Hi, our steelwork customers can't find enough welders for their columns and girders, and they want a welding line: two track-mounted six-axis arms, with stands for the beams on both sides. Beams run up to 12 m and 2 t and come in by overhead crane. Each arm has to cover 12 m of travel, with the other parked if need be, and run that far in 15 s. They need 1.8 m of reach from the arm's upright axis to the wrist, and 12 kg on the flange with its centre up to 150 mm ahead. The flange is ISO 9409-1-50-4-M6, so that they can fit their own torches. Reckon on 300 A of arc and 380 V three-phase.

Their beams lie several millimetres out of place, yet the wire must stay within 0.5 mm of the seam. The bays are 21 m long, dusty and full of spatter, and the floors are up to 15 mm out of level. Nothing we deliver may be longer than 7 m or heavier than 2 t. If a carriage runs away at full speed, the end of the track has to stop it without damage.

We'd build 60 lines a year and sell at about €140,000, so parts and labour must stay under €90,000. Remember what we are: a steel fabrication shop. Our biggest mill takes 1.2 m, so no track length or large plate can be machined here, and 60 a year won't pay for moulds or dies. Can you work out a design?

The designer's answer:

**What 12 m of beam asks of the track**

A carriage with its welding gear takes 1,188 mm from its datum back to the track's end, buffer included, and 745 mm forward to its bumper's tip. Two carriages use 3.9 m, and limit switches 280 mm before the buffers another 0.56 m. So 12 m of travel needs 16.4 m of track. Tube comes in 6 m lengths, and a 6 m section also meets the delivery limit, so the track is three sections, 18 m.

Load cases:
- **Carriage:** about 1,000 kg (estimate), stopped from 1 m/s.
- **Arm:** stretched level with 12 kg.
- **Stand:** half of a 2 t beam, 10 kN.

**One track, with the crane's way left free**

| Question | Taken | Weighed | Why it loses |
|---|---|---|---|
| Where the arms run | one floor track | overhead gantry | its girder blocks the crane over a 12 m beam |
| How many tracks | shared | one each | 12 m of travel takes 14.3 m each, so 57 m of beam instead of 36, against the €90,000 |
| Welding source and cabinet | on each carriage | by the wall | wire, cooling water and seven motor cables must follow 12 m of travel |
| Straight rail seats | ground flats bedded in epoxy | sections milled outside | freight and gantry milling of three sections a line |
| Torch cable | through forearm and wrist | outside the wrist | it catches between flanges |

The second carriage mirrors the first, so the arms stand at the ends that meet and can work on one beam.

**Straight rails on a crooked weldment**

The beams are 200 × 150 × 8 tube. A block carries about 4 kN: a quarter of the carriage, 2.5 kN, plus the arm's overturning moment, 1.5 kN m over 0.84 m of rail spacing, mostly on the front pair. Between cross members 960 apart the beam sags 4,000 × 960³ / (48 × 210,000 × 19.4×10⁶) = 0.02 mm. Stiffness is no problem; weld distortion is.

So each rail and the rack get a flat 11.8 mm thick, sent out for grinding. It is lined up on jacking screws, bedded in 6 mm of epoxy and screwed down after the cure. The deck is bedded on its risers in the same way, and pedestal and drive seat on the deck. Nothing over 1.2 m goes on a mill. Rails and racks bridge the section joints.

Levelling screws let each foot go 20 mm up and 32 mm down.

**Driving and stopping a tonne**

A 3 kW servo with a 35:1 gearbox turns a 45-tooth pinion of 10 mm pitch, 450 mm a turn. At 1 m/s the motor runs at 4,670 rpm, of 5,000 allowed. Stopping in 130 mm takes 1,000 × 3.8 = 3.8 kN, and the motor's own spin, about 275 J, another 2.1 kN. Beyond its rated 3,000 rpm the motor has less torque: at the same power its peak of 9.2 kN falls to 9.2 × 3,000 / 4,670 = 5.9 kN at 1 m/s. That is just enough and needs a test; over the 280 mm between limit switch and buffer, 2.8 kN would do.

A runaway can reach the motor's 5,000 rpm. At 25:1 that would be 1.5 m/s and 500 × 1.5² + 330 + 140 × 1.5² = 1,770 J, more than the 1,480 J that the two hydraulic buffers at the track's end take. At 35:1 it is 1.07 m/s: 500 × 1.07² + 9,240 × 0.05 + 315 = 1,350 J, the last for the spin of motor and gearbox (estimate).

Over its 50 mm stroke each buffer then pushes with 13.5 kN on average and perhaps 17 kN at its peak, 78 mm above the beam. That bends the end stop's two gussets at 17,000 × 78 / 33,300 = 40 MPa and its 10 mm plate at about 135 MPa. The carriage slows at 11.5 m/s² on average. An arm stretched across the track loads J1 with (145 × 1.035 + 5.5 × 0.815) × 11.5 = 1,780 N m, of 2,040 at peak. J2 bears at worst √(1,240² + 1,450²) = 1,910 N m, of 2,710. The buffers' own peak may push J1's motor back a little, which the test must show.

The track's pinion meanwhile carries the motor's push and its braked spin, 9.2 + 315 / 50 = 15.5 kN. That is 1,110 N m at the gearbox, which must be ordered with at least that emergency torque, and about 265 MPa on the pinion's key.

**Arm lengths and torques**

The shoulder stands 185 mm ahead of J1, the lower arm is 760 mm, and elbow to wrist is √(1,042² + 220²) = 1,065 mm. That reaches 2,010 mm, and still 1,966 mm when the wrist is 400 mm above or below the shoulder.

The moving links weigh about 145 kg with harness and payload (estimate). The wire feeder behind the elbow adds 5.5 kg.

| Axis | Needed | Rated / peak |
|---|---|---|
| Track | 3.8 + 2.1 = 5.9 kN to brake | 4.2 / 9.2 kN up to 3,000 rpm, 2.7 / 5.9 kN at 1 m/s |
| J1 | 200 kg m² × 5 rad/s² = 1,000 N m | 930 / 2,040 N m |
| J2 | (145 × 0.85 + 5.5 × 0.63) × 9.81 = 1,240 N m held | 1,230 / 2,710 N m |
| J3 | about 350 N m held | 403 / 887 N m |
| J4 | 32 N m, wrist bent | 67 / 147 N m |
| J5 | 12 × 9.81 × 0.25 + 2.5 = 32 N m | 36 / 79 N m |
| J6 | 12 N m, load 100 mm off axis | 15 / 33 N m |

J1 to J3 use bought cycloidal reducers, whose own main bearings carry the links. J4 to J6 use strain-wave gears. Track, J1 and J2 share one motor type, which saves spares and money. J2's brake holds 14.3 × 161 = 2.3 kN m before losses, nearly twice the static load.

J4's gear is hollow for the torch cable. The J5 and J6 gears sit in the fork's two prongs, driven by belts, so the wrist's middle stays open. A bevel pair turns J6's drive through the corner.

**Iron below the elbow, aluminium beyond it**

Mass beyond the elbow loads both J2 and J3, so those castings are A356. Turret and lower arm are ductile iron: more than twice as stiff as aluminium, and cheaper. Sand patterns suit 120 castings a year; dies don't.

| Pieces | Material | Process and what it asks |
|---|---|---|
| Beams, cross members | S235 tube | sawn, drilled, welded |
| Rail and rack seats | S235 bright flat | sawn, drilled, tapped; ground outside |
| Foot brackets, skirts, rail covers | S235 | laser, brake; open folds |
| Deck, pedestal, trestle plates | S235 | cut from plate; drilled where needed; pedestal also faced and reamed |
| Trays, rack guards, cabinet shell | DC01 | laser, brake |
| Risers, base, turret, lower arm | ductile iron | sand cast, milled; 1.5° draft, 3 mm stock |
| Elbow, forearm, fork, wrist | A356 | the same |
| J1 and J4 pinions, J4 gear shaft | 42CrMo4 | turned, hobbed |
| Cable tube, tool flange, J6 retainer | C45 | turned |
| J4 motor plate, J6 gear carrier | 6061-T6 | milled, turned |
| Belt covers, J4 liner | PA12 | powder printed, no mould |

Servos, reducers, rails, racks, bearings, bevel gears and welding gear are bought. At 60 lines a year we can't make them for less.

**Stands for beams set down by crane**

Ten trestles, five a side, are welded from 10 mm plate with a folded 4 mm ridge. A hollow ridge would do for a flange that lies flat: with 10 kN on a width of 250, the 18 mm crown sees 40 N/mm, so 40 × 18 / 4 / 2.67 = 67 MPa. A beam lying on its side rests on two flange edges, about 14 mm each, which may dent the ridge; that needs a test. By the same sum each edge would bring 5,000 / 14 = 357 N/mm and about 600 MPa, against the steel's 235. So a bar of 10 mm plate stands on edge under the crown, straight above the trestle's web, and takes 357 / 10 = 36 MPa.

**Finding the seam, feeding the arc**

A line laser beside the torch reads the seam 80 mm ahead of the wire, because the beams never lie where the program expects them. A 350 A source rides on each carriage.

Each carriage has its own drag chain, 9.9 m long, fed at mid-track. The arm's motor cables rise through J1, and those for J3 to J6 go on through the lower arm. The welding bundle runs outside, where it can be changed quickly, with slack for J1's ±170°.

**Order of assembly and service**

1. Weld the sections, level and anchor them, then screw and dowel the joints.
2. Bed the flats; fit rails, blocks and racks.
3. Screw on the risers, bed the deck with its gearbox and pinion, and fit motor, chain, pedestal, source and cabinet. Then fit the rail covers, pack the stands level and anchor them.
4. Lower base and turret over the pedestal's two pins, then build lower arm, elbow with forearm, and wrist. Any arm fits any pedestal.
5. Add torch, feeder and laser; calibrate and test the stops.

Belts come off under two covers. Each gear room that we make has grease ports.

**Check against the brief**

| Target | Verdict |
|---|---|
| 12 m of travel each | met: 14.1 m between contacts, about 13.6 m if both carriages stay clear of their limit switches |
| 12 m in 15 s | met by calculation: 12 m at 1 m/s and 0.3 s for the ramps, 12.3 s |
| Reach 1.8 m | met: 2.01 m |
| 12 kg, 150 mm ahead | to be tested: the other holding torques lie within the ratings, but J2 is at 101 % when fully stretched, on estimated masses; at 1.8 m it needs less |
| ISO flange | met: four M6 and a 6 mm pin on a 50 mm circle, 31.5 mm pilot |
| 300 A, 380 V | met on rating, 350 A; duty to be tested |
| Wire within 0.5 mm | not shown: the errors of laser, calibration, joints and wire guidance have to be added up, then tested on a seam |
| 2 t beams | met by calculation: 36 MPa in the bar under the ridge with a beam on its side; dents from its flange edges are to be tested; a 12 m beam lies on five stands spread over 11 m, but in one of the two rows a stand is drawn 0.7 m out of line and must be moved in for that |
| 21 m bay | met by what stands there: 18.8 m with chain loop and mains pillar; but torches stretched past both ends sweep 18 + 2 × (2.59 − 1.23) = 20.7 m, so J1 needs a safe limit there to leave room for the fence |
| Floor 15 mm out | met for the track: +20 / −32 mm; open for the stands, which have no levelling: each foot needs steel shims of 1, 2, 4 and 8 mm, 15 mm together, not drawn yet, and the site anchors longer by as much |
| Dust and spatter | partly missed: the wrist is not sealed; the fork's opening needs a spatter-proof gaiter round the torch cable, tested over the swings of J5 and J6; its folds and its fixing are still to be worked out, and the model doesn't have it |
| 7 m, 2 t a piece | met: 6.0 m; carriage about 1 t |
| Runaway at the end | not sure yet: about 1,350 J at the motor's top speed, against the buffers' 1,480 J, rests on an estimated mass; a carriage must be weighed, and above 1,220 kg it needs larger buffers; buffers, end stops, track drive and arm are to be tested at that speed |
| €90,000 | open: not costed; bought parts need quotes and our work its hours before release; shared track, epoxy beds, common motors and bought gears serve it |

Weak spots, all still open:
- The fork is open for the torch cable, so the wrist is not sealed to IP67. Until the gaiter is worked out, dust there needs regular cleaning.
- J2 is slightly over its continuous rating at full stretch. Long seams belong closer in; if the weighed links confirm the sum, J2 needs a stronger motor only for long seams at full stretch, beyond the 1.8 m asked for.
- J4 to J6 have no solid stops; the controller alone limits them. Stops that spare the cables if it fails are still to be designed.
- J6's drive passes along J5. A 12 kg load 100 mm off the flange's axis adds 13 N m to J5's 32, which is more than its rated 36. J5 then needs a stronger motor, or a 12 kg load must hang within 30 mm of the axis.
- At the motor's 5,000 rpm the buffers have only about 9 % to spare, on an estimated mass. Anything heavy added to a carriage needs a new sum.
- The deck tilts slightly as the arm swings out, and the laser has to correct it.
- A head-on meeting of the carriages loads bumpers and skirts hard, and needs a test, with each bumper ordered for at least 572 + 315 + 9,240 × 0.08 = 1,630 J.
- The line weighs about 6 t without work, an estimate.

design.py (build123d, millimetres) builds the pieces and their assembly, and ends with product, the parts list, where each made piece names the folder of its shop programs. Its other words: bodies: what moves as one, the first standing still; joins: how the copies of a body hold; joints: a tree, each at 0 in the pose drawn; stops: copies that meet at the end of a range; couples: gears, screws, belts and cables; cables: drawn only; order: each copy with the way it comes from, and how far; show: about six seconds of the product at work; stands: false if it is held, hung or bolted down; mounted: what a wall, door or bench holds; yearly: how many are made in a year; spec: the ratings, loads, sizes and flows of such a product; drives: what moves each axis; tools: tool points with their payload; tolerances: datums, sizes and fits that matter, by piece. Part 1 of 6:

FILE: design.py
"""Twin-arm welding line: two six-axis arms on carriages that share one floor track."""

import functools
import math
from bisect import bisect
from collections import namedtuple
from contextlib import contextmanager
from itertools import accumulate, pairwise

from build123d import *


X, Y, Z = Vector(1, 0, 0), Vector(0, 1, 0), Vector(0, 0, 1)
CUT, OVER = Mode.SUBTRACT, Rot(180, 0, 0)


def seat(way, x=0, y=0, z=0):
    """A place on a face: its z points out of the face."""
    return Plane((x, y, z), x_dir=Y if abs(way.X) == 1 else X, z_dir=way).location


def ring(on, circle, count, first=0):
    return [on * Rot(0, 0, first + 360 * k / count) * Pos(circle / 2, 0) for k in range(count)]


def corners(on, width, length):
    return [on * Pos(i * width / 2, j * length / 2) for i in (-1, 1) for j in (-1, 1)]


def spots(on, *points):
    return [on * Pos(*p) for p in points]


def row(pitch, count):
    return [(k - (count - 1) / 2) * pitch for k in range(count)]


def raised(places, height):
    return [p * Pos(0, 0, height) for p in places]


def inward(places):
    return [p * Rot(180, 0, 0) for p in places]


def span(x0, x1, y0, y1, radius=0):
    return [(x0, y0, radius), (x1, y0, radius), (x1, y1, radius), (x0, y1, radius)]


def oblong(width, length, radius=0):
    return span(-width / 2, width / 2, -length / 2, length / 2, radius)


def polar(radius, angle):
    return radius * math.cos(math.radians(angle)), radius * math.sin(math.radians(angle))


# ---------------------------------------------------------------- standards
PITCH = {3: 0.5, 4: 0.7, 5: 0.8, 6: 1, 8: 1.25, 10: 1.5, 12: 1.75, 16: 2, 20: 2.5}  # ISO 261, coarse
CORE = {3: 2.5, 4: 3.3, 5: 4.2, 6: 5, 8: 6.8, 10: 8.5, 12: 10.2, 16: 14}  # tap drills
CLEAR = {3: 3.4, 4: 4.5, 5: 5.5, 6: 6.6, 8: 9, 10: 11, 12: 13.5, 16: 17.5}  # ISO 273, medium
HEAD = {3: (5.5, 2.5), 4: (7, 3), 5: (8.5, 4), 6: (10, 5), 8: (13, 6), 10: (16, 8), 12: (18, 10), 16: (24, 14)}  # ISO 4762: head, key
BUTTON = {5: (9.5, 2.75, 3), 6: (10.5, 3.3, 4)}  # ISO 7380: head, height, key
SUNK = {6: (13.44, 4)}  # ISO 10642: head, key
KEY = {14: (5, 2), 19: (6, 2.5), 22: (6, 2.5), 40: (12, 3)}  # DIN 6885: width, height over the shaft
SEALING_CAP = (47, 4)  # rubber-coated, for a shaft seal's bore of DIN 3760
DRAFT, STOCK, LEAD = 1.5, 3, 0.5  # castings: draft, machining stock; lead-in chamfers
EDGE = 0.3  # cut edges that a hand meets are broken: blanks on the deburring brush, milled faces with a chamfer mill
PLAY, SLIDE, PRESS = 0.06, 0.1, 0.02  # on a diameter: running clearance, clearance of a large spigot, interference of a hub or pin
RING_PRESS, RING_PLAY = 0.01, 0.02  # ball bearings: only the inner ring is pressed (k5); the outer one slides into its seat (H7) with retaining compound

# ---------------------------------------------------------------- track
SECTION, SECTIONS = 6000, 3
TRACK = SECTION * SECTIONS
BEAM_W, BEAM_H, BEAM_WALL, BEAM_R = 200, 150, 8, 16
BEAM_X, BEAM_LOW = 410, 180
BEAM_TOP, BEAM_SIDE = BEAM_LOW + BEAM_H, BEAM_X + BEAM_W / 2
CROSS_L, CROSS_W, CROSS_H, CROSS_WALL, CROSS_R = 980, 100, 80, 5, 12
CROSS_ROW = row(960, 7)
FOOT_X, FOOT_T, FOOT_R = 535, 8, 10
ANCHOR_OUT, ANCHOR_WAY = 22.5, 11  # each foot has one anchor, outboard of its screw; it is drilled and driven through a hole in the bracket
FOOT_SIDE = [(-95, 0), (55, 0), (55, 45), (-25, 88), (-95, 88)]  # cheek of the bracket, from the levelling screw
FOOT_LOW = BEAM_LOW - CROSS_H - FOOT_T
FOOT_FOLD = [(-56, 88), (-56, 4), (56, 4), (56, 88)]
END_T, END_HOLES, END_SLOT = 10, (156, 70), (70, 12)
LUG_ROW, LUG_T, LUG_Z = row(2560, 2), 15, 250
JOINT_PLATE, JOINT_HOLES, JOINT_DOWELS = (240, 90, 10), (180, 50), (70, 50)  # the dowel holes are reamed once the sections are levelled
SEAT_BAR, SEAT_T = 12, 11.8  # bright flats as long as a section, ground on top; rails and racks are set straight on them by laser
BED, JACK_IN = 6, 8  # a welded section is too large to be milled: each flat is lined up within 0.05 on jacking screws, bedded in epoxy, which takes up 9 of bow in the tube, and screwed down
SEAT_TOP = BEAM_TOP + BED + SEAT_T
RAIL_X, RAIL_W, RAIL_H, RAIL_GRIP, RAIL_PITCH = 420, 34, 29, 15, 80  # profile rail, size 35
RAILS = {"Profile rail": 4000, "Middle rail": 1840}  # a rail bridges each joint of the sections
RAIL_RUN, RAILS_APART = ["Profile rail"] * 2 + ["Middle rail"] + ["Profile rail"] * 2, 7  # every hole takes a screw; every seventh is drawn
BLOCK_W, BLOCK_L, BLOCK_H, BLOCK_HOLES = 70, 112, 55, 50  # guide block, size 35
RACK_L, RACK_H, RACK_PITCH, RACK_HOLES = 2000, 29, 10, 125
THIRDS = row(RACK_L, 3)  # guards, covers and trays along a section
RACK_X, RACK_LINE, RACK_BACK = 346, -17, 9  # its screws; pitch line and back from them
RACKS = {"Rack": RACK_L, "End rack": RACK_L // 2}  # a rack bridges each joint of the sections
RACK_RUN, RACK_DRAWN = ["End rack"] + ["Rack"] * 8 + ["End rack"], (1, 6, 9, 14)  # every hole takes a screw; four in sixteen are drawn
Strip = namedtuple("Strip", "x width pitch held_every")
SEATS = {"Rail seat": Strip(RAIL_X, 60, RAIL_PITCH, 3 * RAIL_PITCH), "Rack seat": Strip(RACK_X, 40, RACK_HOLES, 2 * RACK_HOLES)}
SEAT_SINK, SEAT_DRAWN = 14, (0, 7, -8, -1)  # every hole takes a countersunk screw; four in a flat are drawn
BEAMS = {"Rack beam": ["Rail seat", "Rack seat"], "Track beam": ["Rail seat"]}
SHEET = 2
GUARD = (-56, 14)
COVER_L, COVER_IN, COVER_OUT, COVER_TOP = RACK_L - 4, 370, 478, 435
COVER_T = 3  # bears a step of 1,000 N and stays clear of the risers
COVER_SKIN = COVER_T / 2
COVER_FOLD = [(COVER_IN, COVER_TOP - COVER_SKIN), (COVER_OUT - COVER_SKIN, COVER_TOP - COVER_SKIN), (COVER_OUT - COVER_SKIN, BEAM_TOP + COVER_SKIN), (BEAM_SIDE + COVER_T, BEAM_TOP + COVER_SKIN), (BEAM_SIDE + COVER_T, BEAM_TOP - 25)]
COVER_X, COVER_ROW = 491, row(475, 5)
TRAY_FOLD = [(-246, 95), (-246, 1), (246, 1), (246, 95)]
DIVIDER_FOLD, DIVIDER_WINDOW = [(-82, 93), (-82, 1), (82, 1), (82, 93)], (-190, 190, 12, 62)  # with the tray's lip it guides the gliding chains
TRAY_X, TRAY_ROW = 50, [y - THIRDS[0] for y in CROSS_ROW[:2]] + CROSS_ROW[2:5:2] + [0]  # for an end tray, for the middle one, and for the feed box
FEED_BOX, COUPLER, COUPLER_Y, MANIFOLD = (70, 220, 88), (70, 44, 50), 136, (70, 50, 36)  # welding current, gas and air stay out of the feed box
PILLAR, PILLAR_AT = (300, 180, 750), (-2480, 18320)  # the line's main switch stands outside the fence, beyond the arms' reach
PILLAR_FOOT, PILLAR_FOOT_T, PILLAR_ANCHORS = (380, 220), 10, (345, 180)
BUFFER_D, BUFFER_L, BUFFER_STROKE, BUFFER_Z = 45, 190, 50, 408  # two take 1,480 J; a carriage at its motor's top speed, 1.07 m/s, with its drive pushing brings 1,350 J
GUSSET, GUSSET_X = [(0, 0), (100, 0), (100, 12), (15, 98), (0, 98)], (372, 460)  # on both sides of each buffer
DOG, DOG_Y, DOG_Z = (340, 30, 10), 1810, 299  # the limit switch meets it 280 before the buffer; braking from 1 m/s takes 130

# ---------------------------------------------------------------- trestles and work
TRESTLE_L, TRESTLE_H, TRESTLE_T = 1100, 440, 10
TRESTLE_LOW_W, TRESTLE_TOP_W, TRESTLE_FOOT = 280, 150, (190, 300)
TRESTLE_END_X, TRESTLE_RIB_X, SLOT = 535, 385, 10.4
WEB_H = TRESTLE_H - 2 * TRESTLE_T
RIDGE_T, RIDGE_R, RIDGE_CROWN, RIDGE_RISE, STOP_TOP = 4, 4, 18, 34, 485
RIDGE_FOLD = [(-RIDGE_CROWN / 2 - RIDGE_RISE, -RIDGE_RISE), (-RIDGE_CROWN / 2, 0), (RIDGE_CROWN / 2, 0), (RIDGE_CROWN / 2 + RIDGE_RISE, -RIDGE_RISE)]
RIDGE_HOLES = [Pos(x, side * RIDGE_CROWN / 2) * Rot(-side * 45, 0, 0) * Pos(0, side * 26) for x in (200, 250) for side in (-1, 1)]
RIDGE_TOP = TRESTLE_H + RIDGE_T / 2 / math.sqrt(2) + RIDGE_RISE + RIDGE_T / 2
TRESTLES = [  # x, y, and the turn that puts its stop end to the left or right
    (1325, 2440, 0), (1355, 4740, 0), (1320, 6700, 0), (1350, 11200, 180), (1350, 13400, 180),
    (-1190, 2570, 180), (-1880, 5100, 180), (-1180, 7950, 180), (-1175, 11350, 180), (-1175, 14200, 180),
]
COLUMN, COLUMN_AT, COLUMN_SKEW = (430, 2830, 260), (1025, 4150), -4
GIRDER, GIRDER_AT, GIRDER_RIBS = (390, 4620, 250), (1030, 10400), [430 + 580 * k for k in range(7)]
CLAMP_H = 45  # return clamp on the work

# ---------------------------------------------------------------- carriage (y from the deck's datum, toward the other carriage)
CARRIAGES = {1: (4520, 1), 2: (12000, -1)}  # where it stands, and the way it faces
ARM_Y = 40
DECK_W, DECK_REAR, DECK_FRONT, DECK_T, DECK_TOP = 1200, -1150, 500, 25, 505
DECK_LOW = DECK_TOP - DECK_T
BLOCK_ROW = (-940, 300)
RISER_IN, RISER_NECK, RISER_OUT, RISER_L, RISER_FOOT, RISER_GRIP = -94, -54, 40, 116, 22, 16
CHOCK, PEDESTAL_BED = 4, 2  # the deck is too large to be milled: it is bedded in epoxy on the risers as they stand on the rails, and drive seat and pedestal on it; the screws are tightened after the cure
RISER_H = DECK_LOW - CHOCK - SEAT_TOP - BLOCK_H
RISER_SCREWS = [(-74, -28), (-74, 28)]
PINION_TEETH, PINION_W, RACK_MODULE = 45, 24, RACK_PITCH / math.pi
PINION_HUB, PINION_L, PINION_SHAFT, PINION_KEY = 60, 80, 40, 70  # pressed on and keyed: the key bears 160 MPa at the drive's peak, and about 265 when the buffers stop a runaway
DRIVE_AT = (RACK_X + RACK_LINE - RACK_MODULE * PINION_TEETH / 2, -500)
DRIVE_SEAT, DRIVE_SEAT_T, DRIVE_SEAT_HOLES, DRIVE_WINDOW = 240, 23, 200, 160
GEARBOX, GEARBOX_L, GEARBOX_PILOT, GEARBOX_CIRCLE, GEARBOX_FLANGE, GEARBOX_RATIO = 142, 200, 130, 165, 15, 35  # the ratio keeps a runaway within what the track's buffers take
PINION_DOWN = DECK_LOW - CHOCK - SEAT_TOP - (RACK_H - PINION_W) / 2  # the pinion's lower face, under the gearbox's flange
PEDESTAL, PEDESTAL_T, PEDESTAL_R, PEDESTAL_HOLES = 480, 20, 25, 430
PEDESTAL_SEAT_W, FACING = 404, 2  # the seats of the robot's foot and of the gearbox are faced
PEDESTAL_H = PEDESTAL_BED + PEDESTAL_T - FACING
SKIRT_W, SKIRT_T, SKIRT_R = 570, 10, 16  # thick enough to bear the bumper when the carriages meet
SKIRT_SKIN, SKIRT_STUD = SKIRT_T / 2, 25
SKIRT_FOLD = [(-100, -SKIRT_SKIN), (-SKIRT_SKIN, -SKIRT_SKIN), (-SKIRT_SKIN, -130)]
SKIRT_Y, SKIRT_SCREWS = (DECK_REAR + 15, DECK_FRONT - 15), [(x, -65) for x in (-230, 0, 230)]
SKIRT_BUFFER_Z, SKIRT_FITTINGS, FITTING_Z, FITTING_HOLES = -45, (-255, -120, 120, 255), -95, 30
BUMPER_L, DECK_EARTH, DECK_CLAMP = 260, (-110, -330), (-550, -150)
POST, POST_WALL, POST_R, POST_LEAN, POST_H, POST_AT = 70, 4, 8, 17, 330, (100, 420)  # spool and wire straightener swing past the cleaner
POST_PLATE, POST_PLATE_T, POST_HOLES = 140, 10, 110
WELDER_W, WELDER_L, COOLER_H, WELDER_H, WELDER_FOOT, WELDER_AT, WELDER_HOLES = 300, 560, 240, 780, 20, (-450, -800), (220, 668)
WELDER_NIPPLES = [(-128, 255), (-128, 50)]  # gas inlet, and the cooler's drain
CHAIN_W, CHAIN_H, CHAIN_LINK, CHAIN_R, CHAIN_TONGUE = 150, 50, 62.5, 75, 5
CHAIN_END, CHAIN_KNEE, CHAIN_BEND, CHAIN_SAG, CHAIN_HOLES, CHAIN_X = -970, -1500, -3160, 415, 90, -165
CHAIN_FIXED, CHAIN_BRACKET = 180, 20  # from the track's middle to the screws of each fixed end, and from an end's screws to its first link

# ---------------------------------------------------------------- control cabinet
CABINET_W, CABINET_D, CABINET_H, CABINET_T, CABINET_R = 630, 460, 565, 2.5, 2.5
CABINET_AT, MOUNT_H, MOUNT_HOLES = (275, -945), 25, (500, 320)
INSIDE_W, SKIN = CABINET_W - 2 * CABINET_T, CABINET_T / 2
SEAL_W, SEAL_T, SEAL_GAP, SEAL_FRAME = 15, 4, 2.8, (598, CABINET_H - 40)  # one foam gasket all round the door, squeezed 30 %
LIP_W, LIP_H = 22, 32  # what the gasket lies on: welded to the sides, folded from the body
STIFFENER, STIFFENER_WALL, STIFFENER_L, STIFFENERS_AT = 20, 2, 463, (-33.5, 291.5)  # a frame of four tubes keeps the door flat
LIP_Y = -CABINET_D / 2 + SEAL_GAP + SKIN
CABINET_FOLD = [(LIP_Y, LIP_H), (LIP_Y, SKIN), (CABINET_D / 2 - SKIN, SKIN), (CABINET_D / 2 - SKIN, CABINET_H - SKIN), (LIP_Y, CABINET_H - SKIN), (LIP_Y, CABINET_H - LIP_H)]
DOOR_FITTINGS = {"Stop": (-245, 465), "Lamp": (-185, 470), "Isolator": (-5, 360), "Lock": (265, 300), "Override": (265, 235)}
SIDE_FITTINGS, ROOF_VENT = {"Pendant socket": (-130, 70), "Mode switch": (-130, 190)}, seat(Z, -165, 10, CABINET_H)
RELEASE_AT = (-130, 440)  # on the entry side
RESISTOR, RESISTOR_AT, RESISTOR_STUDS = (200, 150, 70), (140, 170), (228, 110)  # outside on the back, in a guard
HINGE_OUT, HINGE_L, HINGE_ROW = 6, 30, (90, 475)
DOOR_SWING = {1: 90, 2: 105}  # the doors have no stay: the first opens until it meets the drag chain, the second until it meets the work
HINGE_AT = (1 - CABINET_W / 2, -CABINET_D / 2 - CABINET_T - HINGE_OUT)
CAM_AT, CAM_T, CAM_L, STRIKE, DOOR_EARTH = -18.5, 4, 24, (33.5, 24), (-245, 120)
PANEL_Y, PANEL_W, PANEL_T, PANEL_EARTH = 192, 600, 5, (-200, 58)  # mounting panel
PANEL_FOLD = [(CABINET_D / 2 - CABINET_T, 30), (PANEL_Y + PANEL_T / 2, 30), (PANEL_Y + PANEL_T / 2, 535), (CABINET_D / 2 - CABINET_T, 535)]
HANDLE_Z, HANDLE_HOLES, ENTRY_AT, ENTRY_HOLES = 520, 130, (-110, 90), 170
FILTERS, FILTER_FRAME, FILTER_T, FILTER_WINDOW, FILTER_HOLES = {"Filter fan": (-117, 250), "Outlet filter": (90, 390)}, 204, 8, 177, 190
Module = namedtuple("Module", "w h d places")
MODULES = {
    "Main drive": Module(70, 200, 180, [(x, 400) for x in (-250, -170, -90, -10)]),
    "Wrist drive": Module(45, 160, 140, [(x, 400) for x in (65, 120, 175)]),
    "Motion computer": Module(60, 200, 150, [(245, 400)]),
    "Power supply": Module(80, 130, 120, [(-240, 160)]),
    "Mains filter": Module(60, 150, 90, [(-160, 160)]),
    "Contactor": Module(45, 90, 100, [(-95, 160), (-45, 160)]),
    "Safety controller": Module(45, 85, 115, [(75, 220)]),
    "Branch breakers": Module(126, 85, 75, [(170, 220)]),
    "Fuse block": Module(48, 85, 60, [(262, 220)]),
    "Track encoder battery": Module(30, 60, 50, [(62, 100)]),
}
BOARD, BOARD_HOLES, BOARD_AT, STANDOFF = (170, 100, 1.6), (160, 90), (175, 100), 10

# ---------------------------------------------------------------- arm: axes
J2_AT, LOWER_ARM, J4_UP, FOREARM, FLANGE_AT = (185, 0, 531.5), 760, 220, 1042, 100
AXES = [((0, 0, 0), Z), (J2_AT, Y), ((0, 0, LOWER_ARM), Y), ((0, 0, J4_UP), X), ((FOREARM, 0, 0), Y), ((FLANGE_AT, 0, 0), X)]
RANGES = [(-170, 170), (-100, 157), (-90, 80), (-155, 155), (-134, 137), (-220, 220)]  # J1 to J3 have stops beyond these; the controller alone ends J4 to J6
POSES = {1: (16, 10, 28.5, 0, 49, 0), 2: (-48, -10, 53, 60, 22, -58)}

# AC servos, each with brake and encoder; flanges after IEC 60072
Servo = namedtuple("Servo", "frame pilot circle screw flange shaft reach stator brake encoder watts torque grams")
SERVOS = {
    "Main": Servo(130, 110, 145, 8, 12, 22, 55, 150, 45, 40, 3000, 9.55, 14000),
    "Elbow": Servo(100, 95, 115, 8, 10, 19, 55, 130, 35, 35, 1500, 4.8, 6500),
    "Roll": Servo(60, 50, 70, 5, 6, 14, 30, 80, 32, 24, 400, 1.27, 1700),
    "Bend": Servo(60, 50, 70, 5, 6, 11, 21, 55, 30, 22, 200, 0.64, 1300),
    "Twist": Servo(40, 30, 46, 4, 5, 8, 21, 70, 30, 22, 150, 0.48, 700),
}

# ---------------------------------------------------------------- base and J1
BASE_FOOT, BASE_FOOT_T, BASE_D, BASE_H, BASE_ROOM = 396, 32, 360, 192, 322
BASE_SCREWS = corners(seat(Z, z=BASE_FOOT_T), 330, 330)
BASE_DOWELS = spots(seat(Z), (-165, -115), (165, 115))
BASE_PIN = (10, 24, 12)  # the base is lowered over a dowel and a diamond pin: diameter, length, depth in the pedestal
BASE_WALL_LOW, J1_SEAT = 110, 135
BASE_BACK, BOX_W, BOX_H, TUNNEL = -270, 200, 134, (150, 76)  # connector box
PLUG_FACE = seat(-X, BASE_BACK, 0, 66)
PLUG_PLATE, PLUG_SCREWS, PLUG_ROW = (190, 112, 5), corners(PLUG_FACE, 172, 94), (-46, 46)
SOCKET, SOCKET_HOLES, SOCKET_WINDOW, SOCKET_H = (43, 93, 4), (32, 83), (35, 60), 95  # rectangular connectors, size 10B
J1_STOP, J1_STOP_FOOT, J1_STOP_H = seat(Z, -216, 0, 150), (48, 90, 25), 80
J1_STOP_WEDGE = [(-24, -15.5), (24, -8), (24, 8), (-24, 15.5)]  # its flanks lie square to the pads at 171 degrees
J1_STOP_SCREWS = [Pos(0, y) for y in (-31, 31)]
J1_LUG, J1_LUG_W, STOP_PAD = span(150, 228, 197, 229, 4), 24, (30, 10)  # all urethane pads are struck on their faces
J1_PADS = [seat(Y * side, 212, side * J1_LUG_W / 2, 213) for side in (-1, 1)]
J1_CARRIER_D, J1_CASE_D, J1_FLANGE_D, J1_FLANGE_T, J1_RATIO = 176, 205, 250, 22, 36.75
J1_CARRIER_SCREWS = ring(seat(-Z, z=J1_SEAT), 142, 6)
TURRET_SEAT = 185
J1_CASE_SCREWS = ring(seat(-Z, z=TURRET_SEAT), 228, 8, 22.5)
J1_MODULE, J1_TEETH, J1_GEAR_Z, J1_GEAR_W = 2, (23, 76), 214, 22
J1_MOTOR = seat(Z, -J1_MODULE * sum(J1_TEETH) / 2, 0, 268)
J1_ROOM_D, J1_ROOM_Z, J1_POCKET_D = 166, (212, 240), 60
J1_ROOF_D = 162  # the roof is milled out beyond the centre gear's tips
TUBE_D, TUBE_BORE, TUBE_FLANGE, TUBE_FLANGE_T, TUBE_L = 60, 52, 100, 6, 152
TUBE_SCREWS = ring(seat(-Z, z=BASE_WALL_LOW), 82, 3)
J1_SEAL = (TUBE_D, 72, 8)
TUBE_RING, TUBE_RING_AT, TUBE_GROOVE = (57, 2), 12, 3  # O-ring between tube and base, squeezed 25 %
PAD_RING, PAD_GROOVE = (100, 3), (4, 2.4)  # O-ring under the reducer's carrier, squeezed 20 %
GREASE_THREAD, GREASE_DEPTH = 12, 50  # M8 ports to fill and to vent each reducer
J1_PORTS, BARREL_PORTS = [seat(Z, 0, y, 261) for y in (-62, 62)], {2: (0, 90), 3: (150, 210)}

# ---------------------------------------------------------------- turret, lower arm, J2 and J3
BELL = [(0, TURRET_SEAT - 8), (256, TURRET_SEAT - 8), (264, 191), (372, 198), (372, 214), (340, 222), (250, 256), (0, 266)]
UPRIGHT = [(205, 44, 170, -112, 112, 2.2), (260, 42, 186, -114, 120, 2.4), (330, 50, 204, -92, 104, 2.6), (400, 72, 228, -76, 76, 2.8), (460, 104, 256, -70, 48, 3), (500, 128, 262, -66, 40, 3)]
UPRIGHT_ROOM = [(222, 96, 156, -76, 76, 2.2), (262, 62, 168, -94, 100, 2.4), (330, 68, 186, -73, 85, 2.6), (408, 90, 202, -54, 54, 2.8)]  # leaves an even wall, which the neck feeds
UPRIGHT_WINDOW = (292, 378, 42)
TURRET_PAD = (-168, -36, -68, 122)  # carries the J1 motor and the spool bracket
BARREL_FACE, LINK_FACE, OUTPUT_FACE = -80, -83, -86
Cyclo = namedtuple("Cyclo", "size barrel seat case depth flange flange_t circle count output out_circle out_count out_screw wall back motor ratio speed grams")
CYCLO = {  # cycloidal reducers and their barrels
    2: Cyclo("125N", 252, -50, 186, 40, 221, 20, 204, 16, 160, 112, 12, 12, 22, 50, "Main", 161, 185, 13900),
    3: Cyclo("42N", 188, -52, 133, 36, 160, 18, 146, 16, 112, 84, 9, 10, 18, 42, "Elbow", 105, 190, 6500),
}
CYCLO_SCREW, INPUT_D, INPUT_SEAL = {2: (10, 40), 3: (6, 30)}, 40, (40, 62, 8)
BARREL_WALL, MOTOR_THREAD = {2: 25, 3: 22}, {2: 15, 3: 17}  # the motor's screw holes end blind in the back wall of the grease room
OUTPUT_DOWEL = (8, 30, 12)  # a diamond pin clocks the lower arm on each reducer: diameter, length, depth in the reducer
ARM_MID = -135
ARM_ROWS = [(-122, -122, 122, -178, -92, 4), (20, -120, 121, -180, -90, 4), (140, -90, 98, -186, -88, 3.5), (280, -64, 80, -190, -87, 3), (440, -58, 76, -190, -87, 3), (590, -62, 78, -184, -87, 3), (700, -78, 82, -176, -88, 3.5), (745, -83, 83, -174, -90, 4), (843, -83, 83, -174, -90, 4)]
ARM_ROOM = [(45, -44, 44, -164, -114, 3), (140, -74, 82, -174, -100, 3.2), (280, -53, 69, -179, -98, 3), (440, -47, 65, -179, -98, 3), (590, -51, 67, -173, -98, 3), (660, -52, 60, -167, -102, 3), (725, -32, 32, -160, -110, 3)]
ARM_OUTSIDE = -188
Hub = namedtuple("Hub", "z d pocket cover circle")
HUBS = {2: Hub(0, 204, 138, 190, 170), 3: Hub(LOWER_ARM, 156, 112, 148, 132)}
HUB_COVER_T, ARM_PORTS, PORT_X, PORT_D = 3, (200, 560), 8, 44
ARM_VENTS = [seat(-Y, PORT_X, ARM_OUTSIDE, z) for z in ARM_PORTS]  # opposite the cable ports
STOP_LUGS = {2: (150, -12), 3: (118, 175)}  # on the lower arm: radius, and angle from its line
STOP_LUG, STOP_ROOT, STOP_PAD_AT, STOP_BEYOND, BARREL_LUG = (34, 38, 52), -98, 35, 1, 22  # the pads meet the barrel's lugs one degree beyond the range
CLAMP_SEATS = [seat(-Y, 14, -194, z) for z in (270, 500)]
CLAMP_HOLES, BUNDLE_D, TURRET_CLAMP = 64, 44, seat(-Y, 114, -120, 282) * Rot(0, 0, -90)
HOSE_D, HOLDER_RING, HOLDER_T = 22, (22, 0, 20), 4  # the sensor hose slides in its holders, so that the joints share its slack
SPOOL_FOLD = [(78, 3), (131, 3), (131, 340)]
SPOOL_SCREWS = spots(seat(Z, z=J1_MOTOR.position.Z), (-125, 96), (-65, 96))
SPOOL_AT, GUIDE_AT, BRACKET_T, BRACKET_R = (-110, 122), (-340, 285), 6, 8
SPINDLE_D, SPINDLE_FLANGE, SPOOL_W, SPOOL_PIN = 50, 11, 100, Rot(0, 0, 30) * Pos(44.5, 0)  # for spools S300 of ISO 544
SPINDLE_FOOT = 4  # the hub turns this far from the bracket
WIRE_OUT = SPINDLE_FLANGE + SPOOL_W / 2  # the straightener's line lies in the middle of the winding

# ---------------------------------------------------------------- elbow and J4
NECK = [(20, -76, 80, -32, 62, 3), (100, -78, 60, -39, 64, 3.2), (165, -78, 37, -52, 64, 3.6), (235, -74, 50, -60, 62, 3.6), (290, -24, 56, -52, 50, 3)]
NECK_ROOM = [(98, -62, 44, -26, 50, 3), (165, -65, 16, -40, 52, 3.4), (198, -58, 10, -42, 48, 3.2), (222, -50, -10, -34, 38, 2.5)]  # ends under the floor of the J4 gear room
NECK_PORT = seat(Y, 118, 56, 88)  # the neck's core stands in it; a cap shuts it
NECK_PLANE = Plane((0, 0, 0), x_dir=(1, 0, 1), z_dir=(0, -1, 0))
J4_BACK, J4_WALL, J4_SEAT, J4_FRONT = 85, 195, 205, 228
J4_MODULE, J4_TEETH, J4_GEAR_X, J4_GEAR_W = 1.25, (36, 54), 89, 14
J4_OFFSET = J4_MODULE * sum(J4_TEETH) / 2
J4_OUTSIDE, J4_ROOM, J4_PLATE, J4_PLATE_T = (74, 52), (58, 36), (72, 50), 12
J4_CASE_D, J4_OUTPUT_D, J4_OUTPUT_FACE, J4_WAVE_D, J4_BORE, J4_PASSAGE, J4_RATIO = 110, 142, 256, 45, 36, 78, 50
J4_CASE_SCREWS = ring(seat(-X, J4_SEAT), 96, 8, 22.5)
J4_OUTPUT_SCREWS, J4_OUTPUT_GRIP = ring(seat(-X, J4_OUTPUT_FACE), 126, 8), 14  # from behind, through the gear's output into the forearm
J4_LINER, J4_LINER_FLANGE, J4_LINER_GUIDE = (33.5, 29.5), (68, 4), 34.2  # turns with the forearm, and keeps the cables off the fast shaft
J4_LINER_SCREWS = ring(seat(X, J4_OUTPUT_FACE), 56, 3, 90)
J4_PORTS = [seat(Z, 115, 0, J4_OUTSIDE[0]), seat(Y, 115, J4_OFFSET + J4_OUTSIDE[1]), Rot(112, 0, 0) * seat(Z, J4_BACK + 10, 0, J4_OUTSIDE[0])]  # the last drains the room with the forearm upright
J4_PLATE_SCREWS = spots(seat(-X, J4_BACK), *(polar(65, a) for a in (75, 140, 220, 285)), (J4_OFFSET + 43, 0))
J4_DOWELS = spots(seat(-X, J4_BACK), polar(65, 105), polar(65, 250))
DOWEL_L, DOWEL_IN = 14, 8  # both holes are blind, so that the dowels are shut in
J4_MOTOR = seat(X, J4_BACK - J4_PLATE_T, J4_OFFSET)
J4_BEARING = (40, 52, 7)  # 6808
ELBOW_HOLDER = seat(-Y, 120, -J4_OUTSIDE[0] - 6, J4_UP) * Rot(0, 0, -90)
FEEDER_PAD = seat(-X, -100, 0, 66)
FEEDER_PAD_SCREWS = spots(FEEDER_PAD, (-20, 0), (20, 0))
FEEDER_FOLD = [(-103, 46), (-103, 112), (-270, 112)]
FEEDER_GUSSET = [(-106, 46), (-106, 96), (-119, 109), (-262, 109), (-262, 100), (-122, 46)]
FEEDER_BRACKET_W, FEEDER, FEEDER_AT = 84, (190, 130, 175), seat(Z, -172, 0, 115)
FEEDER_SCREWS = corners(FEEDER_AT * Pos(-25, 0) * Rot(180, 0, 0), 100, 56)

# ---------------------------------------------------------------- forearm, fork, J5 and J6
TUBE_REAR, TUBE_FRONT, FLANGE_T, FLANGE_D, NECK_D, SPIGOT_D, SPIGOT_L = 253, 674, 15, 152, 114, 90, 5
FOREARM_ROWS = [(262, -52, 52, -52, 52, 2), (296, -53, 53, -53, 53, 2), (350, -56, 56, -54, 54, 2.2), (470, -56, 56, -54, 54, 2.3), (590, -56, 56, -54, 54, 2.2), (634, -53, 53, -53, 53, 2), (665, -52, 52, -52, 52, 2)]
FOREARM_ROOM = [(225, -38, 38, -38, 38, 2), (280, -41, 41, -41, 41, 2), (350, -46, 46, -42, 42, 2.2), (470, -46, 46, -42, 42, 2.3), (590, -46, 46, -42, 42, 2.2), (648, -41, 41, -41, 41, 2), (705, -38, 38, -38, 38, 2)]
FOREARM_RECESS, FOREARM_FLOOR = span(325, 615, -19, 19, 18), 49  # along both flanks
FOREARM_HOLDER, COVER_HOLDER = seat(-Y, 520, -FOREARM_FLOOR, 11) * Rot(0, 0, -90), (-195, 36)
FORK_REAR = TUBE_FRONT - FOREARM
FORK_SCREWS = ring(seat(-X, FORK_REAR), 130, 8, 22.5)
DRIVER_HOLES, DRIVER_HOLE = ring(seat(-X, J4_OUTPUT_FACE), 130, 8, 22.5), 11  # in the rear flange, in line with the fork's screws
FORK_SIDE, PRONG_IN, FORK_THROAT = 74, 50, -175  # the fork is open to the torch cable; its gears run in closed rooms, but the wrist is not sealed to IP67
FORK_OUTLINE = [(-368, -72, 4), (-270, -73, 200), (-140, -58, 200), (60, -61, 58), (60, 60, 58), (-120, 78, 300), (-260, 94, 300), (-368, 78, 4)]  # at its sides
FORK_CROWN = [(0, 8), (42, 5.6), (FORK_SIDE + STOCK, 0)]  # how far the back and belly stand out, from the middle to the side
FORK_ROOM = [(-348, -58, 16), (-270, -66, 60), (-187, -55, 20), (-187, 78, 26), (-265, 85, 60), (-348, 74, 16)]  # the full corners at the throat feed the right prong as it freezes
COVER_OUTLINE = [(-356, -70, 22), (-270, -71, 198), (-140, -56, 202), (58, -59, 56), (58, 58, 56), (-120, 76, 298), (-260, 92, 298), (-356, 78, 22)]
COVER_CROWN, COVER_WALL, COVER_BOSS = [(0, 0), (14, 2), (23, 7), (28, 17)], 3, 9  # height, and how far it has drawn in
COVER_SCREWS = [(-339, -53), (-339, 63), (-170, 67), (-62, 55), (-62, -43)]
BELT_L, BELT_W, BELT_T, PULLEY_TEETH, PULLEY_D, PULLEY_W, PULLEY_AT = 670, 9, 1.8, 24, 37.06, 13, 81  # 5M belts
BELT_SPAN = (BELT_L - 5 * PULLEY_TEETH) / 2
WRIST_MOTORS = {"Bend": (-1, 44), "Twist": (1, -38)}  # side and height of the J5 and J6 motors
MOTOR_PLATE_T = 5
MOTOR_PLATES = {
    "Bend": ([(-52, -34, 5), (-6, -46, 5), (34, -46, 5), (54, 14, 5), (54, 32, 5), (-34, 32, 5), (-52, 12, 5)], [(-42, -4), (44, 22), (18, -39)]),
    "Twist": ([(-44, -16, 5), (-14, -42, 5), (26, -42, 5), (26, 24, 5), (-44, 20, 5)], [(-34, 8), (14, -33)]),
}
WAVE_CASE_D, WAVE_FLANGE_D, WAVE_FLANGE_T, WAVE_CIRCLE = 70, 90, 8, 80  # strain-wave gears, size 20: J5's in the right prong and J6's in the left, so that the wrist stays open
J5_SEAT, J5_OUTPUT_D, J5_OUTPUT_FACE, WAVE_RATIOS = -66, 48, -46, {5: 80, 6: 50}
J5_CASE_SCREWS = ring(seat(-Y, y=J5_SEAT), WAVE_CIRCLE, 6, 30)
J5_OUTPUT_SCREWS, J5_WEB = ring(seat(Y, y=J5_OUTPUT_FACE), 34, 8, 22.5), 5
J5_DOWEL, J5_PIN, J5_DATUM_D = seat(Y, 10.5, J5_OUTPUT_FACE), (5, 8, 5), 10  # the datum hole carries the bearing seat's axis through to the gear's side
SHIM_T = 0.5  # two laminated shims set the bevel gears' contact and their backlash of 0.04
CARRIER_D, CARRIER_L, CARRIER_FLANGE, CARRIER_T = 90, 8, 107, 7  # J6's gear goes into the prong on this ring, with the bevel wheel on its output
CARRIER_AT = seat(Y, y=-J5_SEAT - CARRIER_T)
CARRIER_SCREWS, J6_CASE_SCREWS = ring(Location(), 99, 6), ring(Pos(0, 0, CARRIER_T), WAVE_CIRCLE, 6, 30)
WRIST_D, WRIST_SIDE, EAR_D, EARS_IN, WRIST_THROAT, J6_SEAT = 108, 48, 96, (-36, 22), 25, 76
WRIST_PORTS = [seat(Z * side, 45, 0, side * (WRIST_D / 2 - 1)) for side in (-1, 1)]
BEVEL_MODULE, BEVEL_TEETH, BEVEL_FACE, BEVEL_THINNED = 1.5, (50, 45), 8, 0.02  # wheel and crown gear are ordered from a gear cutter, as a hob cuts no bevel teeth
WHEEL_FLOOR, WHEEL_GRIP, CROWN_FLOOR, CROWN_ROOM = 26.5, 12, 30, 71  # their grease room; a sealing cap shuts the way to the J5 screws
SIDE_BEARING, SIDE_BEARING_AT, J6_BEARING, J6_BEARING_AT, J6_SHOULDER = (60, 78, 10), 37, (60, 76, 8), 66, 64  # 6812, and crossed roller bearing RA6008
FLOAT = 0.3  # behind an outer ring that need not locate its shaft, and under what clamps a ring
RETAINER_D, RETAINER_T, RETAINER_SCREWS = 95, 8, ring(Location(), 86, 6, 30)
J6_LINER, J6_LINER_NOSE, J6_LINER_COLLAR, LINER_RING = (42, 38), 46, (50, 1.5), (42, 2)  # leads the torch cable into the hollow crown gear
J6_LINER_START, J6_LINER_END, J6_LINER_MOUTH, LINER_RING_AT = 24.5, 46, 3.4, 42
J6_OUTPUT_FACE, J6_OUTPUT_CIRCLE = 78, 49
J6_OUTPUT_SCREWS = ring(seat(Z, z=J6_OUTPUT_FACE - FLANGE_AT), J6_OUTPUT_CIRCLE, 8, 22.5)
J6_DOWEL = Rot(0, 0, 90) * Pos(J6_OUTPUT_CIRCLE / 2, 0, J6_OUTPUT_FACE - FLOAT - FLANGE_AT)
TORCH_CABLE, TORCH_CABLE_BOW, POWER_PIN_L = 18, 35, 30  # its bow in the fork is the slack for J5; it ends in a power pin as thick as itself, and is threaded from the flange
TOOL_D, TOOL_RIM, TOOL_PILOT, TOOL_PIN, TOOL_BORE, TOOL_SINK = 70, (62.98, 6), (31.5, 6), 6, 30, 5  # rim (63 h8), pilot, pin and screws after ISO 9409-1-50-4-M6
TOOL_T = FLANGE_AT - J6_BEARING_AT - J6_BEARING[2]
TOOL_CIRCLE = 50
TOOL_SCREWS = ring(seat(Z), TOOL_CIRCLE, 4, 45)
SENSOR_D, SENSOR_L, SENSOR_FLAT = 88, 105, 41
TORCH_STRAIGHT, TORCH_BEND, TORCH_END, NOZZLE_L, STICK_OUT = 205, 22, 180, 70, 12
LASER, LASER_AT, LASER_PLATE_T = (90, 140, 62), (210, 30), 8  # along the tool, across, thick
LASER_PLATE_SCREWS, LASER_SCREWS, LASER_HOLDER = [(25, 0), (55, 0)], [(190, 45), (235, 45)], Pos(90, 16) * Rot(0, 0, 90)
LASER_SWIVEL = 30  # its fan meets the seam 80 ahead of the wire; it swivels about the first screw toward the wire, and both screws clamp it
MARK = 3  # a pair of dimples shows each joint's zero, closely enough to count the motor's turns again


# ================================================================ sketches and features
def outline(points, plane=Plane.XY):
    """A face through corners (x, y) or (x, y, radius)."""
    ends, corner = [], [Vector(p[0], p[1]) for p in points]
    for k, p in enumerate(points):
        here, radius = corner[k], p[2] if len(p) > 2 else 0
        back, on = (corner[k - 1] - here).normalized(), (corner[(k + 1) % len(corner)] - here).normalized()
        if radius:
            half = math.radians(back.get_angle(on)) / 2
            run, rise = radius / math.tan(half), radius / math.sin(half) - radius
            ends.append((here + back * run, here + (back + on).normalized() * rise, here + on * run))
        else:
            ends.append((here,))
    edges = []
    for this, following in zip(ends, ends[1:] + ends[:1]):
        if len(this) == 3:
            edges.append(Edge.make_three_point_arc(*this))
        if (following[0] - this[-1]).length > 1e-6:
            edges.append(Edge.make_line(this[-1], following[0]))
    face = Face(Wire(edges))
    return plane * (face if face.normal_at().Z > 0 else -face)


def shifted(points, by):
    """The corners of a path, moved square to its legs, to the left; radii follow."""
    corner, out = [Vector(p[0], p[1]) for p in points], []
    for k, p in enumerate(points):
        a, b = (corner[k] - corner[k - 1]).normalized(), (corner[(k + 1) % len(corner)] - corner[k]).normalized()
        left = Z.cross(a + b) / (1 + a.dot(b))
        out.append((p[0] + by * left.X, p[1] + by * left.Y, max(p[2] - by * math.copysign(1, a.cross(b).Z), 1)))
    return out


def folded(path, thickness, radius, plane=Plane.XZ):
    """The section of a folded sheet whose middle runs along the path."""
    corner = [Vector(p) for p in path]
    legs = [(b - a).normalized() for a, b in zip(corner, corner[1:])]
    sides = {1: [], -1: []}
    for here, a, b in zip(corner, legs[:1] + legs, legs + legs[-1:]):
        turn = a.cross(b).Z
        for side, points in sides.items():
            p = here + Z.cross(a + b) * (side * thickness / 2 / (1 + a.dot(b)))
            points.append((p.X, p.Y, 0 if abs(turn) < 1e-9 else radius if turn * side > 0 else radius + thickness))
    return outline(sides[1] + sides[-1][::-1], plane)


def egg(big, small, apart, plane=Plane.XY):
    """Two circles on the x axis and their tangents."""
    angle = math.degrees(math.acos((big - small) / apart))
    a, b = Vector(polar(big, angle)), Vector(polar(small, angle)) + X * apart
    c, d = Vector(b.X, -b.Y), Vector(a.X, -a.Y)
    return plane * Face(Wire([Edge.make_three_point_arc(a, (-big, 0), d), Edge.make_line(d, c), Edge.make_three_point_arc(c, (apart + small, 0), b), Edge.make_line(b, a)]))


def involute(module, teeth, backlash, plane=Plane.XY):
    """A 20 degree spur gear with a tooth on +x."""
    pitch, angle = module * teeth / 2, math.radians(20)
    base, root, tip = pitch * math.cos(angle), pitch - 1.25 * module, pitch + module
    unrolled = lambda r: math.tan(a := math.acos(min(base / r, 1))) - a
    half = lambda r: math.degrees((math.pi * module / 2 - backlash) / (2 * pitch) + unrolled(pitch) - unrolled(r))
    radii, edges = [root + (tip - root) * k / 5 for k in range(6)], []
    for k in range(teeth):
        at = 360 * k / teeth
        up, down = [polar(r, at - half(r)) for r in radii], [polar(r, at + half(r)) for r in radii[::-1]]
        edges += [Edge.make_spline([Vector(p) for p in up]), Edge.make_three_point_arc(up[-1], polar(tip, at), down[0]), Edge.make_spline([Vector(p) for p in down])]
        edges.append(Edge.make_three_point_arc(down[-1], polar(root, at + 180 / teeth), polar(root, at + 360 / teeth - half(root))))
    return plane * Face(Wire(edges))


def turn(profile, on=Location(), mode=Mode.ADD):
    """Revolves a profile of (diameter, z) or (diameter, z, radius) about the z of a place."""
    revolve(on * outline([(p[0] / 2, *p[1:]) for p in profile], Plane.XZ), Plane(on).location.z_axis, mode=mode)


def stepped(start, *steps):
    """The profile of a shaft that begins at z = start: each step is (diameter, z of its end)."""
    points = [(0, start)]
    for d, end in steps:
        points += [(d, points[-1][1]), (d, end)]
    return points + [(0, points[-1][1])]


def block(points, low, high, on=Location(), mode=Mode.ADD, taper=0):
    """Extrudes an outline from z = low to z = high of a place."""
    plane = Plane(on * Pos(0, 0, low))
    extrude(outline(points, plane), abs(high - low), dir=plane.z_dir * math.copysign(1, high - low), taper=taper, mode=mode)


def bore(places, d, depth, above=0, lead=0):
    """Plain holes that go in from faces, with a lead-in where something is fitted."""
    profile = [(0, -depth), (d, -depth), (d, -lead), (d + 2 * lead, 0), (d + 2 * lead, above + 0.1), (0, above + 0.1)] if lead else stepped(-depth, (d, above))
    with Locations(*places):
        add(Solid.revolve(outline([(p[0] / 2, p[1]) for p in profile], Plane.XZ), 360, Axis.Z), mode=CUT)


def tap(places, d, depth):
    """Blind tapped holes: the thread, and under it the tap drill with its point."""
    floor = -depth - 3 * PITCH[d]
    profile = [(0, 0), (d / 2, 0), (d / 2, -depth), (CORE[d] / 2, -depth), (CORE[d] / 2, floor), (0, floor - CORE[d] / 2 / math.tan(math.radians(70)))]
    with Locations(*places):
        add(Solid.revolve(outline(profile, Plane.XZ), 360, Axis.Z), mode=CUT)


def ream(places, d, depth):
    """Blind dowel holes, with the drill's run beyond the reamer."""
    profile = [(0, 0), (d / 2, 0), (d / 2, -depth), (d / 2 - 0.1, -depth), (d / 2 - 0.1, -depth - 1.5), (0, -depth - 1.5 - (d / 2 - 0.1) / math.tan(math.radians(70)))]
    with Locations(*places):
        add(Solid.revolve(outline(profile, Plane.XZ), 360, Axis.Z), mode=CUT)


def break_edges(piece):
    """Breaks the edges of a plate on both faces."""
    chamfer([edge for k in (0, -1) for edge in piece.faces().sort_by(Axis.Z)[k].edges()], EDGE)


def break_blank(piece, thickness):
    """Breaks the edges of a folded piece along both sides of its cut faces, which are as wide as it is thick."""
    cuts = [face for face in piece.faces() if 2 * face.area < thickness * sum(edge.length for edge in face.edges())]
    chamfer([edge for face in cuts for edge in face.edges() if not math.isclose(edge.length, thickness, abs_tol=0.001)], EDGE)


def rim_at(piece, on):
    """The outline of the piece's face that lies on a place."""
    plane = Plane(on)
    faces = [face for face in piece.faces().filter_by(plane) if plane.contains(face.center(), 0.001)]
    return min(faces, key=lambda face: (face.center() - on.position).length).outer_wire()


def break_rims(piece, places):
    """Breaks the rims of milled faces."""
    chamfer([edge for on in places for edge in rim_at(piece, on).edges()], EDGE)


def flat(shaft, low, high):
    block(span(shaft / 2 - 1, shaft, -shaft, shaft), low, high, mode=CUT)


def key(shaft, low, high):
    block(span(0, shaft / 2 + KEY[shaft][1], -KEY[shaft][0] / 2, KEY[shaft][0] / 2), low, high)


def keyed_bore(shaft, low, high):
    turn(stepped(low, (shaft, high)), mode=CUT)
    block(span(0, shaft / 2 + KEY[shaft][1] + 0.3, -KEY[shaft][0] / 2, KEY[shaft][0] / 2), low, high, mode=CUT)


def barrel(d, low, high, radius=6):
    """The profile of a cast barrel: widest at the parting, z = 0, with draft to both ends."""
    less = lambda z: d - 2 * abs(z) * math.tan(math.radians(DRAFT))
    return [(0, low), (less(low), low, radius if low else 0), *([(d, 0)] if low < 0 < high else []), (less(high), high, radius if high else 0), (0, high)]


def drafted(points, low, high, on=Location(), mode=Mode.ADD):
    """A cast block: its outline lies on the parting, z = 0, and leans in to both sides."""
    for end in (low, high):
        if end:
            lean = abs(end) * math.tan(math.radians(DRAFT))
            loft([outline(points, Plane(on)), outline(shifted(points, lean), Plane(on * Pos(0, 0, end)))], ruled=True, mode=mode)


def roof(low, high, reach):
    """Seen edge on, a slab between two faces of stock that lean in from the parting; at reach they are at low and high."""
    lean = reach * math.tan(math.radians(DRAFT))
    return [(low - lean, 0), (low + lean, -2 * reach), (high - lean, -2 * reach), (high + lean, 0), (high - lean, 2 * reach), (low + lean, 2 * reach)]


# ================================================================ sculpted links
def section(x, y0, y1, z0, z1, n, mid, slope):
    """The outline across X at x: y0 to y1 wide at height mid, z0 to z1 high; n is 2 for an ellipse, more for a fuller shape."""
    y, half, edges = (y0 + y1) / 2, (y1 - y0) / 2, []
    for high in (z1 - mid, z0 - mid):
        lean = min(slope * abs(high), 0.6 * half)
        turns = [k * math.pi / 400 for k in range(401)]
        rise = [abs(math.sin(t)) ** (2 / n) if 0 < k < 400 else 0 for k, t in enumerate(turns)]
        fine = [Vector(x, y + (half - lean * r) * math.copysign(abs(math.cos(t)) ** (2 / n), math.cos(t)), mid + high * r) for t, r in zip(turns, rise)]
        run = [0, *accumulate((b - a).length for a, b in zip(fine, fine[1:]))]
        marks = [(bisect(run, s := run[-1] * k / 12) - 1, s) for k in range(1, 12)]
        points = [fine[0], *(fine[i] + (fine[i + 1] - fine[i]) * ((s - run[i]) / (run[i + 1] - run[i])) for i, s in marks), fine[-1]]
        ways = [Vector(0, -lean, way * high).normalized() * (run[-1] / 12) for way in (1, -1)]
        edges.append(Edge.make_spline(points, ways, parameters=list(range(13)), scale=False))
    return Wire(edges)


def rounded(last, depth, how):
    """Rows that close an end over depth: a "dome", or a barrel about "z"."""
    x, y0, y1, z0, z1, n, mid = last
    y, out = (y0 + y1) / 2, []
    for f in (0.12, 0.2, 0.3, 0.4, 0.5, 0.6, 0.7, 0.8, 0.87, 0.93, 0.97, 0.99, 1):
        high = f if how == "dome" else 1 - (1 - f) ** 4 * 1.3
        out.append((x + depth * (1 - math.sqrt(1 - f * f)), y + (y0 - y) * f, y + (y1 - y) * f, mid + (z0 - mid) * high, mid + (z1 - mid) * high, n, mid))
    return out

def even(rows):
    """Rows at even steps, on curves that pass through the given ones and never overshoot them."""
    steps = [math.hypot(b[0] - a[0], max(abs(v - u) for u, v in zip(a[1:5], b[1:5]))) for a, b in zip(rows, rows[1:])]
    rates = [[(v - u) / h for u, v in zip(a, b)] for a, b, h in zip(rows, rows[1:], steps)]
    slopes = [rates[0], *([2 * p * q / (p + q) if p * q > 0 else 0 for p, q in zip(a, b)] for a, b in zip(rates, rates[1:])), rates[-1]]
    out, count = [], min(max(round(sum(steps) / 20), 14), 40)
    for i in range(count):
        s, k = i * sum(steps) / (count - 1), 0
        while k < len(steps) - 1 and s > steps[k]:
            s, k = s - steps[k], k + 1
        t, h = s / steps[k], steps[k]
        out.append([(1 + 2 * t) * (1 - t) ** 2 * a + t * (1 - t) ** 2 * h * p + t * t * (3 - 2 * t) * b + t * t * (t - 1) * h * q for a, b, p, q in zip(rows[k], rows[k + 1], slopes[k], slopes[k + 1])])
    return out


def sculpted(rows, plane, mid=0, start=None, end=None):
    """A smooth, drafted solid along the plane's x through rows (x, y0, y1, z0, z1, n); start and end are (depth, shape)."""
    rows = [(*r[:6], mid) for r in rows]
    if start:
        rows = rounded(rows[0], *start) + rows[1:]
    if end:
        rows = rows[:-1] + rounded(rows[-1], -end[0], end[1])[::-1]
    rows = even(rows)
    near = [(rows[max(k - 1, 0)], rows[min(k + 1, len(rows) - 1)]) for k in range(len(rows))]
    steep = [min(math.hypot(1, max(abs(b[1] - a[1]), abs(b[2] - a[2])) / (b[0] - a[0])), 4) for a, b in near]
    return Solid.make_loft([plane * section(*r, math.tan(math.radians(DRAFT)) * s) for r, s in zip(rows, steep)])


# ================================================================ arm castings: form, cores, then the machined faces
def motor_screws(on, servo):
    return ring(on, SERVOS[servo].circle, 4, 45)


def base_form():
    parting = Pos(0, 0, -STOCK)
    with BuildPart() as form:
        drafted(oblong(BASE_FOOT, BASE_FOOT, 40), 0, BASE_FOOT_T + 2 * STOCK - 1, parting)
        turn(barrel(BASE_D, 0, BASE_H + 2 * STOCK, 0), parting)
        drafted(span(BASE_BACK - 2 * STOCK, -120, -BOX_W / 2, BOX_W / 2, 8), 0, BOX_H + STOCK, parting)
        drafted(oblong(J1_STOP_FOOT[0] + 6, J1_STOP_FOOT[1] + 6, 4), 0, J1_STOP.position.Z - BOX_H + 2 * STOCK, Pos(J1_STOP.position.X, 0, BOX_H - STOCK))
        turn([(0, J1_SEAT + 6), (196, J1_SEAT + 6), (204, J1_SEAT - 3), (BASE_ROOM, J1_SEAT - 3, 8), (BASE_ROOM + 4, BASE_H + 5), (0, BASE_H + 5)], mode=CUT)
    return form.part


def base_cores():
    with BuildPart() as core:
        turn([(0, -35), (BASE_ROOM - 4, -35), (BASE_ROOM, -STOCK), (BASE_ROOM - 6, BASE_WALL_LOW + 2, 10), (184, BASE_WALL_LOW + 2), (176, BASE_WALL_LOW - STOCK), (0, BASE_WALL_LOW - STOCK)])
        block(oblong(*TUNNEL, 12), -130, 10, PLUG_FACE)
        drafted(span(BASE_BACK - 50, BASE_BACK - STOCK + 1, -BOX_W / 2 + 15, BOX_W / 2 - 15, 2), 0, BOX_H - 15, Pos(0, 0, -STOCK))
    return [core.part]
